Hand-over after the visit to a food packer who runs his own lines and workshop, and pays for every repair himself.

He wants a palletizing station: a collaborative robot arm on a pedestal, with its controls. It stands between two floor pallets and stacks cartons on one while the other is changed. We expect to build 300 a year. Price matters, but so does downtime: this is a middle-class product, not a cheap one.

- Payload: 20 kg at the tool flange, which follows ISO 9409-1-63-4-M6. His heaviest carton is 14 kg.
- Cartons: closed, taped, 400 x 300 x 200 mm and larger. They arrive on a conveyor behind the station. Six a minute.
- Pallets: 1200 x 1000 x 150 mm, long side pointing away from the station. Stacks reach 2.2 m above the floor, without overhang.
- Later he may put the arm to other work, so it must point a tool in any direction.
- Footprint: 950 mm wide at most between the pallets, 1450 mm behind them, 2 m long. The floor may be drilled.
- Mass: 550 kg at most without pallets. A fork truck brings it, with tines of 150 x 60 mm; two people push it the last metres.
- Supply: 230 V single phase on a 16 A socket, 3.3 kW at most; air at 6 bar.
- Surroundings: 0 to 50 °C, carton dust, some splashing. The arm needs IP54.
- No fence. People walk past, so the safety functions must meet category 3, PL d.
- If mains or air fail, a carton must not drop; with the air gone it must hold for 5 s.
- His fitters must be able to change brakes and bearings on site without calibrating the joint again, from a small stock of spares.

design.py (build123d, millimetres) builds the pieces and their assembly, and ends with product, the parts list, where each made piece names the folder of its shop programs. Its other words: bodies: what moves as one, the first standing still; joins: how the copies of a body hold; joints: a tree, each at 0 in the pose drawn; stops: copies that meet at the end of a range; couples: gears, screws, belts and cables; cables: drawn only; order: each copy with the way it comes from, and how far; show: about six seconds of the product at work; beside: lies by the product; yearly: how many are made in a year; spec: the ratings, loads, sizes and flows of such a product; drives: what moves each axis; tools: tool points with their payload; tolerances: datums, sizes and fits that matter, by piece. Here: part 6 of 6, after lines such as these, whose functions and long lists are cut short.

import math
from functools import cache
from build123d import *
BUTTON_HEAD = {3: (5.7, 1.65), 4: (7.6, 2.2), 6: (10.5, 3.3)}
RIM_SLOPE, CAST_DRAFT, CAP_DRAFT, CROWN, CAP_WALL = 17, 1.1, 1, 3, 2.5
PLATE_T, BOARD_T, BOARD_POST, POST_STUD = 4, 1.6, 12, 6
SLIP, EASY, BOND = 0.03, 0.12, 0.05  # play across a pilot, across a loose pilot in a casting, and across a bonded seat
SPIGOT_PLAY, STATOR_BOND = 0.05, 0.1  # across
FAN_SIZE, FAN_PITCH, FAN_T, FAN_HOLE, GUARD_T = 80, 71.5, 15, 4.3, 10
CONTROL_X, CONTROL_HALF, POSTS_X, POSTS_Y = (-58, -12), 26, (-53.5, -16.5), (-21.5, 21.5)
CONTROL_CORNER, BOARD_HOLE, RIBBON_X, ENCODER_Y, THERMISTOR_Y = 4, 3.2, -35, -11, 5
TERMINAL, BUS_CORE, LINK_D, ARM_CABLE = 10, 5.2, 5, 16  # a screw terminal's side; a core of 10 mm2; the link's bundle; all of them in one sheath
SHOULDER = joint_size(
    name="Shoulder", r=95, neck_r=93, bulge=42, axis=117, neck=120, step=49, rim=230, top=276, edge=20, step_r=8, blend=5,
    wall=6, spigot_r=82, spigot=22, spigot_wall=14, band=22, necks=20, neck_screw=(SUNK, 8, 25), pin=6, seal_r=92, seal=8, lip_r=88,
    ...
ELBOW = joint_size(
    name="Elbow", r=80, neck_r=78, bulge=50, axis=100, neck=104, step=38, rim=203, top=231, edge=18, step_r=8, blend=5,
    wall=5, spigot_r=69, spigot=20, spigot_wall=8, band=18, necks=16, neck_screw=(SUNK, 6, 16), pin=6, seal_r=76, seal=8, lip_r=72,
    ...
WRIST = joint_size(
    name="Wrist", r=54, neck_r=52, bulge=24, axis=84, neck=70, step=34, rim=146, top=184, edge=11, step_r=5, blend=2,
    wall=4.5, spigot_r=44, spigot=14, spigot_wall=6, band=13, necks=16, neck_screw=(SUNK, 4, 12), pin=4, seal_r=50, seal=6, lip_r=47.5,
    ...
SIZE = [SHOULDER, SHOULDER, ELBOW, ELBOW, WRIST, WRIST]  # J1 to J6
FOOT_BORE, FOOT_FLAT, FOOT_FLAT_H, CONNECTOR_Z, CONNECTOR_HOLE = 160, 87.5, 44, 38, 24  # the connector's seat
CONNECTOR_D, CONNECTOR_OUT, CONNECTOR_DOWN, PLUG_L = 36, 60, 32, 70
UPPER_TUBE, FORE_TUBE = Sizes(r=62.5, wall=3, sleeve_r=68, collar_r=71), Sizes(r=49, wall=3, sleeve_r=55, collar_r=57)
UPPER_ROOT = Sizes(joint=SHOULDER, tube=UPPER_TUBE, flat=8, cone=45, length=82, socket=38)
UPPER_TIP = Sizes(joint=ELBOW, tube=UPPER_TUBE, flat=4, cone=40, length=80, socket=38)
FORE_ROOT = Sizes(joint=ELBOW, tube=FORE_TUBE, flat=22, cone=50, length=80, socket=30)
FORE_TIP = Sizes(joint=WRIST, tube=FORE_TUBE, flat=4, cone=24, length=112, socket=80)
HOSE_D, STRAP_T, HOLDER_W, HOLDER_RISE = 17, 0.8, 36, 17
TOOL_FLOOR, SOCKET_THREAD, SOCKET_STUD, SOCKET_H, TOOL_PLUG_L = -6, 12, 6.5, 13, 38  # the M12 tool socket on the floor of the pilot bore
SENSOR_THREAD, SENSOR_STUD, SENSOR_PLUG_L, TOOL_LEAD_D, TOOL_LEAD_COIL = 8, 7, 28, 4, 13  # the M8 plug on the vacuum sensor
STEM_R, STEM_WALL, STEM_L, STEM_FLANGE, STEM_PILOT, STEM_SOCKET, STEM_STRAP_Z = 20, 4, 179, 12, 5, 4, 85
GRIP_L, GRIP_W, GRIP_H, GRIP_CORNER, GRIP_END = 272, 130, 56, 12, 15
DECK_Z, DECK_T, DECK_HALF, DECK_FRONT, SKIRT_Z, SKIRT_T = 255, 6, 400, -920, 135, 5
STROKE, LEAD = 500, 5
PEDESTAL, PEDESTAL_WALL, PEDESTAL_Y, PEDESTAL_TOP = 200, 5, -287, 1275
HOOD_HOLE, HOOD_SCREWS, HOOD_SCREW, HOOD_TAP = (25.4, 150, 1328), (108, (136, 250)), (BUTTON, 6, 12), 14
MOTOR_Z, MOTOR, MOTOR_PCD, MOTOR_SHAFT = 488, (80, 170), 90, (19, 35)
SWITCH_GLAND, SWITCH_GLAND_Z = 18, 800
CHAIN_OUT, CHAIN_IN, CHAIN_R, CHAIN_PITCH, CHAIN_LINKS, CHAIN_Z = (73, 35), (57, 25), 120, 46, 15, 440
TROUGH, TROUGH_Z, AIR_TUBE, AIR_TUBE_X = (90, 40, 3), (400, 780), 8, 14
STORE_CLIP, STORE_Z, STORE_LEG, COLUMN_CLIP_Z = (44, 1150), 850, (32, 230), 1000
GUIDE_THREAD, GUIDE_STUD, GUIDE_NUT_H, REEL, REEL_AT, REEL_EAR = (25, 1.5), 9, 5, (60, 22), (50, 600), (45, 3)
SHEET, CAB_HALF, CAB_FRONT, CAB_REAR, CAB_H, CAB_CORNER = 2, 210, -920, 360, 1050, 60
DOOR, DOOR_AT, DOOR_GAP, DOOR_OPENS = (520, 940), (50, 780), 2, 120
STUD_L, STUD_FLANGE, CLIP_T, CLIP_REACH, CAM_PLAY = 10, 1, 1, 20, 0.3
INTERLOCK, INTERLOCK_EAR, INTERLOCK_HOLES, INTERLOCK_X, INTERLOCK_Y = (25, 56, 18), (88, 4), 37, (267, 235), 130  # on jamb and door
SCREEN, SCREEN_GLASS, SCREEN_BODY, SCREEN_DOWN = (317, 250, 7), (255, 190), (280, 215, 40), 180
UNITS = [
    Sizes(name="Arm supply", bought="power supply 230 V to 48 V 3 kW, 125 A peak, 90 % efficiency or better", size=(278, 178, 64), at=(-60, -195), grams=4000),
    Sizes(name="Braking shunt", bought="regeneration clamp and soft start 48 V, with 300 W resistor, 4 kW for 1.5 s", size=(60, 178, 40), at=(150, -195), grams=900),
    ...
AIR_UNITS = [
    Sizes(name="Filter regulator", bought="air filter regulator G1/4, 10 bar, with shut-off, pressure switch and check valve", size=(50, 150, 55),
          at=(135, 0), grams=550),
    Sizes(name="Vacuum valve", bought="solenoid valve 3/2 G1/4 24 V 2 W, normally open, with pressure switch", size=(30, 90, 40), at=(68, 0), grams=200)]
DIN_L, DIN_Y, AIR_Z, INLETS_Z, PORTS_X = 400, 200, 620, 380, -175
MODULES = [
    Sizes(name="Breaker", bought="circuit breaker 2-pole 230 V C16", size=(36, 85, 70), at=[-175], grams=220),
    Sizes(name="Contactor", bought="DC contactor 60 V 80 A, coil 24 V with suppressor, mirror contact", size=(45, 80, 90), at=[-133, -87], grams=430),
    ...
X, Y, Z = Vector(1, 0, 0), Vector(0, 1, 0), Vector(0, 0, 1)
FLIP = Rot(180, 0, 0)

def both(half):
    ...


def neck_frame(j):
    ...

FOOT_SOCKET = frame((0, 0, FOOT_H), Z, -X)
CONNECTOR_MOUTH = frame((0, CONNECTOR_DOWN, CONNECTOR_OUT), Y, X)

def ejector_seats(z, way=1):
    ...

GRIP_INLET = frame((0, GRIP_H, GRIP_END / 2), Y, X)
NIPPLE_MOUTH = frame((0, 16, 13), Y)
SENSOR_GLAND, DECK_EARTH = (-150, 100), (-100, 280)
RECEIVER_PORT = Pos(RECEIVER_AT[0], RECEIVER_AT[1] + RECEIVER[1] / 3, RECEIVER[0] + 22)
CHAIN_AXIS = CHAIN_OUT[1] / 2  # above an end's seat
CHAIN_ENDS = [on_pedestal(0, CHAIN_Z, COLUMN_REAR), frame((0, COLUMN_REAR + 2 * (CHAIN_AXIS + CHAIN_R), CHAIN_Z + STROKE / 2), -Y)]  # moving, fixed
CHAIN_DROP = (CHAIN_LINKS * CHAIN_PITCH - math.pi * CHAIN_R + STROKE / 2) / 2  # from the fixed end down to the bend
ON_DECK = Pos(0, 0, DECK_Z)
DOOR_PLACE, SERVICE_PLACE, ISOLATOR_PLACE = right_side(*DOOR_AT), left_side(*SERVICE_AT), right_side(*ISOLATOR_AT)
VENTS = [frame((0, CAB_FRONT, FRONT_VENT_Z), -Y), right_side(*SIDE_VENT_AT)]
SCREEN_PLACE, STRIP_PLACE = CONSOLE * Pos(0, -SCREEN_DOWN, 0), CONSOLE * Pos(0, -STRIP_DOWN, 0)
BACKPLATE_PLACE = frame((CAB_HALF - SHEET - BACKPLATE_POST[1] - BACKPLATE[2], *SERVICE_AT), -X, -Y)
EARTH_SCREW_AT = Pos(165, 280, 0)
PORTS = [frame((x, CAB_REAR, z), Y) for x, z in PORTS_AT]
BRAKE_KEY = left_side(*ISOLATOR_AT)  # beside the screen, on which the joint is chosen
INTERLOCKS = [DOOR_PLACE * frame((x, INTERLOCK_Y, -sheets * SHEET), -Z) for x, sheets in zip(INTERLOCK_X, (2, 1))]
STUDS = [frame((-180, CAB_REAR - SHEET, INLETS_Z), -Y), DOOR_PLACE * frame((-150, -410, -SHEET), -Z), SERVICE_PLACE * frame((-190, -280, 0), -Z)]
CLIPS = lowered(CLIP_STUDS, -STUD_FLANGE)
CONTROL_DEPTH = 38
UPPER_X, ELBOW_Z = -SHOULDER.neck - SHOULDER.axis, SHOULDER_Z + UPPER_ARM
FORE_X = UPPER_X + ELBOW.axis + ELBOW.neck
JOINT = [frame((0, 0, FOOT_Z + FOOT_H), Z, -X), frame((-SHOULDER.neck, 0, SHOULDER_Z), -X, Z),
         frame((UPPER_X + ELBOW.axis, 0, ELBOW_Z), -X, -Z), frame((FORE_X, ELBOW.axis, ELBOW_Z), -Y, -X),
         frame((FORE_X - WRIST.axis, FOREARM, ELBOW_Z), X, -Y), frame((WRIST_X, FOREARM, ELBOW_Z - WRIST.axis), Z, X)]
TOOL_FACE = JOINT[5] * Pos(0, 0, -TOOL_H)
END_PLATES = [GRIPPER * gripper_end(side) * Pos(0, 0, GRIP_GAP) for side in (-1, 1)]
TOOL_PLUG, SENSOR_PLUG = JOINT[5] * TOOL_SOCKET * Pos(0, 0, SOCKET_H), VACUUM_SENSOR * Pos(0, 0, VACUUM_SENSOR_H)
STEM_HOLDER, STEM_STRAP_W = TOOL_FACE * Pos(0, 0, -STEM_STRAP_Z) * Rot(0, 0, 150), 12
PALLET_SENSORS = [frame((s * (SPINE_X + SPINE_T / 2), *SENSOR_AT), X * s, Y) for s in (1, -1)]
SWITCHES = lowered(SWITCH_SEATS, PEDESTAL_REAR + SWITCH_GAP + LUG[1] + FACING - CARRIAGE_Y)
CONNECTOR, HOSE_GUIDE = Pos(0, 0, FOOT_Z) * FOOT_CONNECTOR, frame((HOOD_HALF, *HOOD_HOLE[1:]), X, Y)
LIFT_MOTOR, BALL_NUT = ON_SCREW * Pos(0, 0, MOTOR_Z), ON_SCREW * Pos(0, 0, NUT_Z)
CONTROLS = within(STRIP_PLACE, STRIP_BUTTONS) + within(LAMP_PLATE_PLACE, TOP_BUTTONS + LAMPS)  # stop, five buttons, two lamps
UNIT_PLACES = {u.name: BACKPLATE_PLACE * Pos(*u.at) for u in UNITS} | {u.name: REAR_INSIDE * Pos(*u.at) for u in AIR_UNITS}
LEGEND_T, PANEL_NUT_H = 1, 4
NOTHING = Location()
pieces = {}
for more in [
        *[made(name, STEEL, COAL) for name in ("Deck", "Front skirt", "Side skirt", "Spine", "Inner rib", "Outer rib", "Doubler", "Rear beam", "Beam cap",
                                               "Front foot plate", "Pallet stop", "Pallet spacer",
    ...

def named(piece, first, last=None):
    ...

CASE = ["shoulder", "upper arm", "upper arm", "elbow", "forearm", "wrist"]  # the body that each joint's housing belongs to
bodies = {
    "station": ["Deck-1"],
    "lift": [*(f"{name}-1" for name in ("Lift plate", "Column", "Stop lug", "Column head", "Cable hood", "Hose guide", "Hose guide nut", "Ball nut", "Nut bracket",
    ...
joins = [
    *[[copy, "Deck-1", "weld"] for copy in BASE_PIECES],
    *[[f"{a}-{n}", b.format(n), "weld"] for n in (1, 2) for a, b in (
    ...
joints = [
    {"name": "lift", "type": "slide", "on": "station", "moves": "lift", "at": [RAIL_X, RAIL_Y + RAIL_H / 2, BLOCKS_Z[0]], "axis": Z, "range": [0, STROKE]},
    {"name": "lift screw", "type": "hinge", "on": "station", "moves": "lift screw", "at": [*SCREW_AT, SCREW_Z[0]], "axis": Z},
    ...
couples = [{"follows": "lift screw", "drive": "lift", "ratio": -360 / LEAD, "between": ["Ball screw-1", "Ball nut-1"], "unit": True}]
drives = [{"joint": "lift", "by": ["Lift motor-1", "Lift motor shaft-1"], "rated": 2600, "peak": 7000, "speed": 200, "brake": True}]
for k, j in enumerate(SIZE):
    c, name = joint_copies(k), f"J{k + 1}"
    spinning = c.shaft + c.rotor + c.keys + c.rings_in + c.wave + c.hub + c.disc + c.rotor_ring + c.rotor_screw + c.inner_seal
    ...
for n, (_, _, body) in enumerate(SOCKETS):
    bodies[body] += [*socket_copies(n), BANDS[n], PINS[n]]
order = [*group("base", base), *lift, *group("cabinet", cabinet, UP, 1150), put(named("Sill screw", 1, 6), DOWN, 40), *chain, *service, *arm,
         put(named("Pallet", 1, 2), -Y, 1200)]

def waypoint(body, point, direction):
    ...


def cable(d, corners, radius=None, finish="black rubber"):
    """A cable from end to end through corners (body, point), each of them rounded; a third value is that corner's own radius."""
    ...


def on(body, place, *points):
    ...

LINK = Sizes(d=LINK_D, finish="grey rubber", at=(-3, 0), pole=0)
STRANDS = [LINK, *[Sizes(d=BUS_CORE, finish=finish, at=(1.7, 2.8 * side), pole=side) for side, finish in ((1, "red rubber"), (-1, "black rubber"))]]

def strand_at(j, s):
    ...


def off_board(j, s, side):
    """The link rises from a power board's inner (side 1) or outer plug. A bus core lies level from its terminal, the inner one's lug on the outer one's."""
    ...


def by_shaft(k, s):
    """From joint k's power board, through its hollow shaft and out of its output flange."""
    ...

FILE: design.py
def by_neck(k, s):
    """From joint k's power board, past the motor and into the neck."""
    j = SIZE[k]
    start, (u, v) = off_board(j, s, -1), strand_at(j, s)
    (x, y, crown), down = start[-1], max(j.carrier_r + 7, j.stage.front + 16 * bool(j.stage.bus)) + u
    aside = 0 if s.pole else max(-y / 2, math.sqrt(max((6.4 * s.d) ** 2 - (down - x) ** 2, 0)))
    return on(CASE[k], JOINT[k], *start, (down, y + aside, crown), (down, v, j.axis + u))


def joint_leads(k):
    """Motor, thermistor, brake and encoder leads, the ribbon between the boards, and the fan's lead."""
    j, run = SIZE[k], lambda d, finish, *points: cable(d, on(CASE[k], JOINT[k], *points), finish=finish)
    back, power, control, (mouth, pitch, height) = j.stage.back, j.power + BOARD_T + 3, j.control + BOARD_T + 2, j.stage.motor
    root, core, out, plug = 2.9 - j.stator_r - j.lead / 2, j.stator + j.stack, j.brake + 10, j.power + BOARD_T + height
    riser, brake_z, reader_z, beside = mouth - 6 * j.lead, j.brake + j.brake_h / 2, j.plate - 4, 1.5 * j.lead + 1.2
    x, y, e, edge, pair = RIBBON_X, j.stage.brake_y, j.stage.encoder_y, -j.stage.half, ((0.625, "red rubber"), (-0.625, "black rubber"))
    leads = [*[run(j.lead, "orange rubber", (root, n * (j.lead + 0.2), core), (root, n * (j.lead + 0.2), out), (riser, n * pitch, out),
                   (riser, n * pitch, plug), (mouth, n * pitch, plug)) for n in (-1, 0, 1)],
             run(1.5, "white rubber", (root, beside, core), (root, beside, out - 5), (riser - j.lead - 2, THERMISTOR_Y, out - 5),
                 (riser - j.lead - 2, THERMISTOR_Y, control), (CONTROL_X[0] + 2, THERMISTOR_Y, control)),
             *[run(1.2, finish, (-math.sqrt(j.brake_r ** 2 - (y + s) ** 2), y + s, brake_z), (back - 8, y + s, brake_z), (back - 8, y + s, power),
                   (back + 2, y + s, power))
               for s, finish in pair],
             run(2.5, "grey rubber", (-math.sqrt(j.reader_r ** 2 - e * e), e, reader_z), (back - 9, e, reader_z), (back - 9, e, control),
                 (CONTROL_X[0] + 2, ENCODER_Y, control)),
             run(1, "white plastic", (x, edge + 2, power), (x, edge - 8, power), (x, edge - 8, control), (x, 2 - CONTROL_HALF, control))]
    return leads + [run(1.2, finish, (x + s, 38.5, j.top - CAP_WALL - FAN_T), (x + s, 38.5, control), (x + s, CONTROL_HALF - 2, control))
                    for s, finish in pair] * j.fan


def tool_lead(turns=2):
    """From plug to plug. It lies coiled in the stem, so the gripper can be lowered by 100 and unplugged."""
    top, foot = (TOOL_PLUG * Pos(0, 0, TOOL_PLUG_L)).position, (SENSOR_PLUG * Pos(0, 0, SENSOR_PLUG_L)).position
    coil = Helix(0.4 * (top - foot).length / turns, 0.4 * (top - foot).length, TOOL_LEAD_COIL, foot + (top - foot) * 0.3)
    along = [(foot, Z), *[(coil @ (n / 4 / turns), coil % (n / 4 / turns)) for n in range(4 * turns + 1)], (top, Z)]
    return {"d": TOOL_LEAD_D, "finish": LINK.finish, "through": [waypoint("tool", p, w) for p, w in along]}


def terminal(name, offset=0, copy=0, row=0):
    """The terminal of a unit on the backplate, and a point in the wiring plane before it."""
    u = next(u for u in UNITS + MODULES if u.name == name)
    x, y, z = (u.at[0], u.at[1] + u.size[1] / 2 - 15, u.size[2] + 8) if u in UNITS else (u.at[copy], DIN_Y + row, u.size[2])
    return on("station", BACKPLATE_PLACE, (x + offset, y, z), (x + offset, y, 225))


def wire(d, start, end, *between, finish="black rubber"):
    return cable(d, [*start, *[("station", p) for p in between], *end[::-1]], finish=finish)


def behind(place, depth, more=30):
    return on("station", place, (0, 0, -depth), (0, 0, -depth - more))


def clip_eye(n, bore, *heights):
    """Points on the upright through a clip's eye."""
    return [("lift" if n else "station", (CLIPS[n] * Pos(CLIP_REACH, 0, CLIP_T + bore / 2)).position + Z * z) for z in heights]


def through_chain(x):
    """From above the fixed end, round the bend, to above the moving end."""
    fixed, moving = ((end * Pos(0, 0, CHAIN_AXIS)).position + X * x for end in CHAIN_ENDS[::-1])
    bottom = fixed.Z - CHAIN_DROP - CHAIN_R
    return [("station", fixed + Z * 200), *[("station", (x, end.Y, bottom), CHAIN_R) for end in (fixed, moving)], ("lift", moving + Z * 200)]


def under_lift(x, y, left, above):
    """From the air units down to the deck, and across it in front of the chain and under the column."""
    front, z = UNDER_LIFT[0], UNDER_LIFT[1] + above
    return (x, y, z), (x, front, z), (left, front, z), (left, front - 100, z)


def earth(n, body="station"):
    """The tip of an earth stud, and a point before it."""
    return on(body, STUDS[n], (0, 0, STUD_FLANGE + STUD_L), (0, 0, 60))


def air_port(u, offset=0):
    return on("station", UNIT_PLACES[u.name], (offset, u.size[1] / 2 - 15, u.size[2] + 8), (offset, u.size[1] / 2 - 15, u.size[2] + 70))

# Rails: mains 230 V 16 A from the inlet, through isolator, breaker and filter, to both supplies and the lift drive.
#   Earth: from the inlet to the rear wall's stud; deck, door, service panel and backplate each have their own lead.
#   The lift is earthed at the foot connector by a core of the arm cable; the leads' ring lugs aren't drawn
#   24 V 10 A from the logic supply, by the terminal block's fuses: controller, safety controller, signal module, touch screen, cabinet fans.
#   Bus, 48 V 62 A from the arm supply, through the 63 A fuse and both 80 A contactors, clamped behind them by the braking shunt: the bridges of J1 to J4,
#     on two cores of 10 mm2 (red and black), the 100 A connector and 85 A screw terminals, on which the lugs in and out lie on each other.
#     J4's board feeds J5 and J6 through its 12 A fuse, on two contacts and two cores of 1 mm2 a pole in the link.
#   Power limit: J1 and J2 can't give their rated torque at full speed, as 2.1 kW and the gear's losses are more than the bus may take;
#     the other joints can, but not all at once. The controller times every move so that the bus takes
#     48 A at most at every moment, and 25 A while the lift drive takes up to 1.2 kW; the wrist takes 11 A at most.
#     With SAFE, LOGIC and the 24 V side that is about 3.2 kW from the mains.
#   SAFE, 48 V 3 A from the arm supply, through Line fuse-1 and two contacts of the safety controller: all six brake coils,
#     and on each power board the gate that lets its drivers switch. No motor can feed this line.
#   LOGIC, 48 V 3 A from the arm supply, through Line fuse-2: the boards' own supplies, encoders, cap fans and the tool socket.
#   The arm cable takes all three, CAN and earth from the shunt's terminal strip, through the energy chain, to the foot connector.
#     In the arm, SAFE, LOGIC, 0 V and CAN run as the link: loose cores, which bear the twist, and whose crimped contacts are threaded through the shafts
#     and pushed into their plugs; one bundle is drawn
#   The tool socket has LOGIC, 0 V and CAN; the tool lead, with a plug at each end, takes them to the vacuum sensor.
# J1 to J6: stator on the power board's bridge (three orange cores, 10, 4 and 0.75 mm2); brake on its brake switch (red and black);
#   encoder reader (grey) and winding thermistor (white) on the control board; cap fans of J1 and J2 on its 12 V plug; the control board on the ribbon.
#   Phase currents as amplitudes, which flow steadily at a standstill: the main board gives 80 A, and 105 A for 2 s; J1 and J2 take 79 A rated and 105 at peak,
#     J3 and J4 33 and 54. The wrist board gives 10 A, and 14 A for 2 s; J5 and J6 take 8.1 and 13.5.
#   The cap fans blow over board, cheeks and motor carrier, and out by the four outlets of their own housing.
# Lift: motor, brake, encoder and both limit switches on the lift drive.
# Safety has two channels (category 3, PL d). On each control board the drive processor and a monitor each read an encoder channel of their own
#   and the phase currents, and each sends position, speed and torque to the safety controller through a CAN transceiver of its own (CANopen Safety).
#   Either can take away its joint's torque and close its brake. The safety controller compares the two, and holds the tool to its zones
#   and, with a person near, to 250 mm/s and 150 N.
# The stop button and the door switch trip the safety controller. That tells the robot controller to brake, watches the ramp, and at rest opens both contactors,
#   SAFE, and the lift drive's two STO inputs and brake feed: all torque is off and all brakes close; vacuum stays on. It opens them after 1.1 s in any case,
#   or as soon as a joint leaves its ramp; the longest ramp is J2's, 0.85 s from full speed while it lowers the rated load at full reach.
#   A scanner or light curtain on its socket stops the arm on the same ramp, and the motors then hold it under watch.
#   If the mains fail, the brakes stop the arm: J2's 10 N m puts 1080 N m through its gear, whose momentary peak is twice that.
#   It starts again only from the console's reset button, and only if the contactors' mirror contacts have closed.
#   While the key of the brake release switch is held over, it closes SAFE alone, with the bus dead. The joint chosen on the screen first shorts its windings
#   through the bridge's low switches, and only then lifts its brake: with the rated load J2 sinks at 5 and J3 at 7 degrees a second, 0.15 m/s at the tool.
#   Over 10 degrees a second the monitor closes the brake again.
# The other buttons, lamps, pallet sensors, conveyor socket, pressure switch and vacuum valve are on the signal module; the network socket is on the controller.
# The front fan draws air in, the side fan blows it out.
# Air: inlet, filter regulator with its check valve, receiver, valve, energy chain, hose, ejectors.
#   With the valve shut, the gripper vents through the ejectors and lets go.
# From its clip on the column, the 8 mm tube runs in a conduit; the two are drawn as one hose
LEFT, UNDER_LIFT, EARTH = -150, (20, 300), "#9acd32 plastic"
HOSE_Y, HOSE_Z = -UPPER_TUBE.r - HOLDER_RISE, ELBOW_Z + FORE_TUBE.r + HOLDER_RISE
store = [*clip_eye(2, HOSE_D, 30, STORE_Z - STORE_CLIP[1]), *on("lift", NOTHING, (*STORE_LEG, STORE_Z), (*STORE_LEG, 1210))]
valve_out, air_chain = (UNIT_PLACES["Vacuum valve"] * Pos(0, AIR_UNITS[1].size[1] / 2, 20)).position, through_chain(AIR_TUBE_X)
hose = [*store, ("lift", (STORE_LEG[0], *HOOD_HOLE[1:]), 3 * HOSE_D + 1),
        *on("lift", NOTHING, (172, *HOOD_HOLE[1:]), (172, -20, 1362), (90, -128, 1364), (-30, -135, 1372)),
        *on("shoulder", NOTHING, (-130, -114, 1452)),
        *on("upper arm", NOTHING, (-240, -110, 1488), (-243, -110, 1690), (UPPER_X, HOSE_Y, 1738), (UPPER_X, HOSE_Y, 2270), (UPPER_X + 5, -98, 2370),
            (-150, -94, 2475)),
        *on("elbow", NOTHING, (-85, -20, 2538)), *on("forearm", NOTHING, (FORE_X, 105, 2530), (FORE_X, 165, HOSE_Z), (FORE_X, 725, HOSE_Z), (-95, 830, 2506),
                                                     (-128, 955, 2496)),
        *on("wrist", NOTHING, (-195, 962, 2385)),
        *on("tool", STEM_HOLDER, (58, -34, 68), (STEM_R + HOLDER_RISE, 0, 30), (STEM_R + HOLDER_RISE, 0, -66)),
        *on("tool", END_PLATES[0] * GRIP_INLET * NIPPLE_MOUTH, (0, 0, 40), (0, 0, 0))]
cables = [
    cable(HOSE_D, hose, 110),
    cable(AIR_TUBE, [*on("station", Pos(valve_out), (0, 0, 0), (0, 0, air_chain[0][1].Z - valve_out.Z)), *air_chain,
                     ("lift", (AIR_TUBE_X, air_chain[-1][1].Y, STORE_CLIP[1] + 80)), *clip_eye(2, HOSE_D, 80, 30)], finish="blue plastic"),
    cable(1.5, [*on("lift", CLIPS[3], (0, REEL_EAR[0] + REEL[0] / 2, REEL[1] / 2)), ("lift", (store[1][1] + store[2][1]) / 2)], finish="steel"),
    cable(ARM_CABLE, [*terminal("Braking shunt", 15), *on("station", NOTHING, (LEFT, -480, 520)), *clip_eye(0, ARM_CABLE, -130, 70), *through_chain(0),
                      *clip_eye(1, ARM_CABLE, -60, 50), *on("lift", CONNECTOR * CONNECTOR_MOUTH, (0, 0, PLUG_L + 60), (0, 0, PLUG_L))]),
    *[cable(s.d, corners, finish=s.finish) for s in STRANDS for corners in (
        on("lift", CONNECTOR, (-s.at[0], s.at[1], 8), (-s.at[0], s.at[1], -FOOT_FLAT - s.at[1])) + by_shaft(0, s)[::-1],
        by_neck(0, s) + by_shaft(1, s)[::-1], by_neck(1, s) + by_neck(2, s)[::-1], by_shaft(2, s) + by_neck(3, s)[::-1])],
    *[cable(LINK_D, by_shaft(k, LINK) + by_neck(k + 1, LINK)[::-1], finish=LINK.finish) for k in (3, 4)],
    cable(TOOL_LEAD_D, by_shaft(5, LINK)[:-1] + on("tool", JOINT[5], (0, 0, TOOL_FLOOR)), finish=LINK.finish), tool_lead(),
    *[lead for k in range(6) for lead in joint_leads(k)],
    wire(9, behind(PORTS[0], CONTROL_DEPTH, 810), behind(ISOLATOR_PLACE * Pos(-15, 0, 0), SHEET + 60, 270)),
    wire(9, behind(ISOLATOR_PLACE * Pos(15, 0, 0), SHEET + 60, 200), terminal("Breaker", -9)),
    *[wire(d, terminal(*a), terminal(*b)) for d, a, b in (
        (7, ("Breaker", 9), ("Mains filter", -15)), (5, ("Mains filter", -5), ("Logic supply", -15)), (7, ("Mains filter", 14), ("Arm supply", -60)),
        (6, ("Mains filter", 4), ("Lift drive", -18)),
        (10.5, ("Arm supply", 60), ("Arm fuse", -5.5)), (10.5, ("Arm fuse", 5.5), ("Contactor", -14)), (10.5, ("Contactor", 0), ("Contactor", 14, 1)),
        (10.5, ("Contactor", 0, 1), ("Braking shunt", -18)), (3, ("Safety controller", 16, 0, -12), ("Braking shunt", -11)),
        (4, ("Arm supply", 80), ("Line fuse", -3)), (3, ("Line fuse", 3), ("Safety controller", 20)), (3, ("Safety controller", 16), ("Braking shunt", -8)),
        (4, ("Arm supply", 90), ("Line fuse", -3, 1)), (3, ("Line fuse", 3, 1), ("Braking shunt", -4)), (4, ("Robot controller", 60), ("Braking shunt", 2)),
        (5, ("Logic supply", 15), ("Terminal block", -15)),
        (4, ("Terminal block", -5), ("Robot controller", -60)), (4, ("Terminal block", 5), ("Safety controller", 12)),
        (4, ("Terminal block", 15), ("Signal module", -32)),
        (4, ("Safety controller", -20), ("Contactor", 14)), (4, ("Safety controller", -16), ("Contactor", -14, 1)),
        (4, ("Safety controller", 8), ("Lift drive", -11)), (4, ("Safety controller", -12), ("Robot controller", 40)),
        (5, ("Robot controller", 20), ("Lift drive", -5)), (5, ("Robot controller", -20), ("Signal module", -27)))],
    wire(4, terminal("Mains filter", 22), on("station", BACKPLATE_PLACE * EARTH_SCREW_AT, (0, 0, 2.2), (0, 0, 225)), finish=EARTH),
    wire(4, behind(PORTS[0] * Pos(7, 0, 0), CONTROL_DEPTH), earth(0), finish=EARTH),
    wire(4, terminal("Terminal block", -22), earth(0), (LEFT - 30, -400, 700), finish=EARTH), wire(4, terminal("Terminal block", -10), earth(2), finish=EARTH),
    wire(4, earth(0), on("station", Pos(*DECK_EARTH, DECK_Z), (0, 0, BUTTON_HEAD[6][1]), (0, 0, 45)), finish=EARTH),
    wire(4, terminal("Terminal block", -18), earth(1, "door"), (60, -470, 390), (150, -380, 282), (150, -10, 282), finish=EARTH),
    wire(4, behind(CONTROLS[0], CONTROL_DEPTH - LEGEND_T), terminal("Safety controller", 4)),
    wire(4, behind(CONTROLS[3], CONTROL_DEPTH), terminal("Safety controller", 0)),
    *[wire(4, behind(port, CONTROL_DEPTH, 740), terminal(*end))
      for port, end in zip(PORTS[2:], (("Robot controller", -40), ("Signal module", -22), ("Safety controller", -4)))],
    wire(4, behind(BRAKE_KEY, CONTROL_DEPTH), terminal("Safety controller", -8)),
    wire(4, on("station", INTERLOCKS[0], (0, -INTERLOCK[1] / 2, 13), (0, -350, 13)), terminal("Safety controller", 0, 0, 12), (185, 200, 1285), (185, -480, 1285)),
    wire(6, behind(SCREEN_PLACE, SCREEN_BODY[2]), terminal("Robot controller", 0)),
    *[wire(4.2, behind(p, CONTROL_DEPTH), terminal("Signal module", 4 * n - 16)) for n, p in enumerate(CONTROLS[1:3] + CONTROLS[4:])],
    *[wire(4.2, behind(v * Pos(0, 59, 0), SHEET + 28, 120), terminal("Terminal block", 20 + 3 * n)) for n, v in enumerate(VENTS)],
    wire(8, on("station", LIFT_MOTOR, (0, -MOTOR[0] / 2 - 14, -130), (0, -105, -130), (0, -105, 39), (0, -205, 39)), terminal("Lift drive", 16), (-41, -440, 527)),
    *[wire(4, behind(s, 50, 60), terminal("Lift drive", 3 + x), *[(x, y, SWITCH_GLAND_Z) for y in (PEDESTAL_Y, PEDESTAL_Y - PEDESTAL)])
      for s, x in zip(SWITCHES, both(2.2))],
    *[wire(4, behind(p * Pos(0, 0, 20), 50, 20 + 325 * (n == 0)), terminal("Signal module", 22 + 4 * n), (SENSOR_GLAND[0] + 2.5 - 5 * n, SENSOR_GLAND[1], 180),
           (SENSOR_GLAND[0] + 2.5 - 5 * n, SENSOR_GLAND[1], 320), (LEFT, -400, 500)) for n, p in enumerate(PALLET_SENSORS)],
    *[wire(4.2, on("station", UNIT_PLACES[u.name], (0, -down, u.size[2]), (0, -down, 110)), terminal("Signal module", way_in),
           *under_lift(u.at[0] - 20 * (n == 0), 248, LEFT + 10 + 5 * n, 5 * n), (LEFT + 10 + 5 * n, -420, 560))
      for n, (u, down, way_in) in enumerate(zip(AIR_UNITS, (60, 30), (16, 30)))],
    wire(10, behind(PORTS[1], CONTROL_DEPTH, 90), air_port(AIR_UNITS[0]), finish="blue plastic"),
    wire(10, air_port(AIR_UNITS[0], -14), air_port(AIR_UNITS[1], -4), finish="blue plastic"),
    wire(10, air_port(AIR_UNITS[0], 14), on("station", ON_DECK * RECEIVER_PORT, (0, 0, 0), (0, 0, 250)),
         *under_lift(AIR_UNITS[0].at[0] + 14, 233, LEFT - 15, 15), (LEFT - 15, -450, 680), finish="blue plastic")]


def fit(place, r, z, size):
    """A round face of radius r about a place's axis, and its tolerance."""
    return {"at": [round(v, 2) for v in (place * Pos(0, r, z)).position], "size": size}


def socket_fit(j, place):
    return {"features": [fit(place, j.spigot_r, -j.spigot, "H8")]}


def spigot_fit(j):
    return {"features": [fit(NOTHING, j.spigot_r - SPIGOT_PLAY / 2, -2, "h7")]}


# Spigots and the motor covers' pilots are held closely enough to slide in on their small play
tolerances = {"together": [["Nut bracket", "Lift plate"]],
              "Arm foot": socket_fit(SHOULDER, FOOT_SOCKET), "Forearm root fitting": socket_fit(FORE_ROOT.joint, FLIP),
              "Upper arm root fitting": spigot_fit(UPPER_ROOT.joint), "Upper arm tip fitting": spigot_fit(UPPER_TIP.joint),
              "Forearm tip fitting": spigot_fit(FORE_TIP.joint)}
for j in (SHOULDER, ELBOW, WRIST):
    tolerances |= {f"{j.name} housing": socket_fit(j, neck_frame(j)), f"{j.name} output flange": spigot_fit(j),
                   f"{j.name} motor carrier": {"features": [fit(NOTHING, j.stator_r, j.cover - 2, "H8")]},
                   f"{j.name} motor cover": {"features": [fit(NOTHING, j.stator_r - SLIP / 2, j.cover - 1, "h8")]}}


def pose(j1, j2, j3, lift=0, j6=0, j4=0):
    """A pose in which the gripper hangs plumb as long as J4 is at 0."""
    return {"J1": j1, "J2": j2, "J3": j3, "J4": j4, "J5": j2 + j3, "J6": j6, "lift": lift}


product = {
    "name": "Cobot palletizing station: six-axis collaborative robot arm with vacuum gripper on a lifting pedestal",
    "yearly": 300,
    "pieces": pieces,
    "bodies": bodies,
    "joins": joins,
    "joints": joints,
    "couples": couples,
    "drives": drives,
    "stops": [{"joint": "lift", "at": 0, "between": ["Stop lug-1", "Buffer-1"]}, {"joint": "lift", "at": STROKE, "between": ["Stop lug-1", "Buffer-3"]},
              {"joint": "door", "at": 0, "between": ["Door-1", "Door jamb-1"]},
              {"joint": "door", "at": DOOR_OPENS, "between": ["Door-1", "Hinge frame leaf-2"]}],
    "tools": [{"on": "Tool flange-1", "at": TOOL_FACE.position, "payload_kg": 20}],
    "beside": named("Pallet", 1, 2),
    "tolerances": tolerances,
    "cables": cables,
    "order": order,
    "show": [{"move": pose(0, 45, 20), "seconds": 1.3}, {"move": pose(-45, 25, 5, 100, 20, 10), "seconds": 1.1},
             {"move": pose(-95, 65, 35, 0, 95), "seconds": 1.4}, {"move": pose(0, 15, 0, 140, 0), "seconds": 1.6},
             {"move": pose(95, 25, 5, 280, -95), "seconds": 1.6}],
    # IP54 is the arm's; the cabinet is open under the hood, and its units are IP20
    "spec": {"grams": 460000, "volts": 230, "watts": 3300, "ip": 54, "celsius": [0, 50],
             "flows": [{"of": "air", "bar": 6, "in": (END_PLATES[0] * GRIP_INLET * NIPPLE_MOUTH * Pos(0, 0, -2)).position,
                        "out": (END_PLATES[1] * ejector_seats(GRIP_END - 2)[0]).position, "bore": 2.5}]},
}
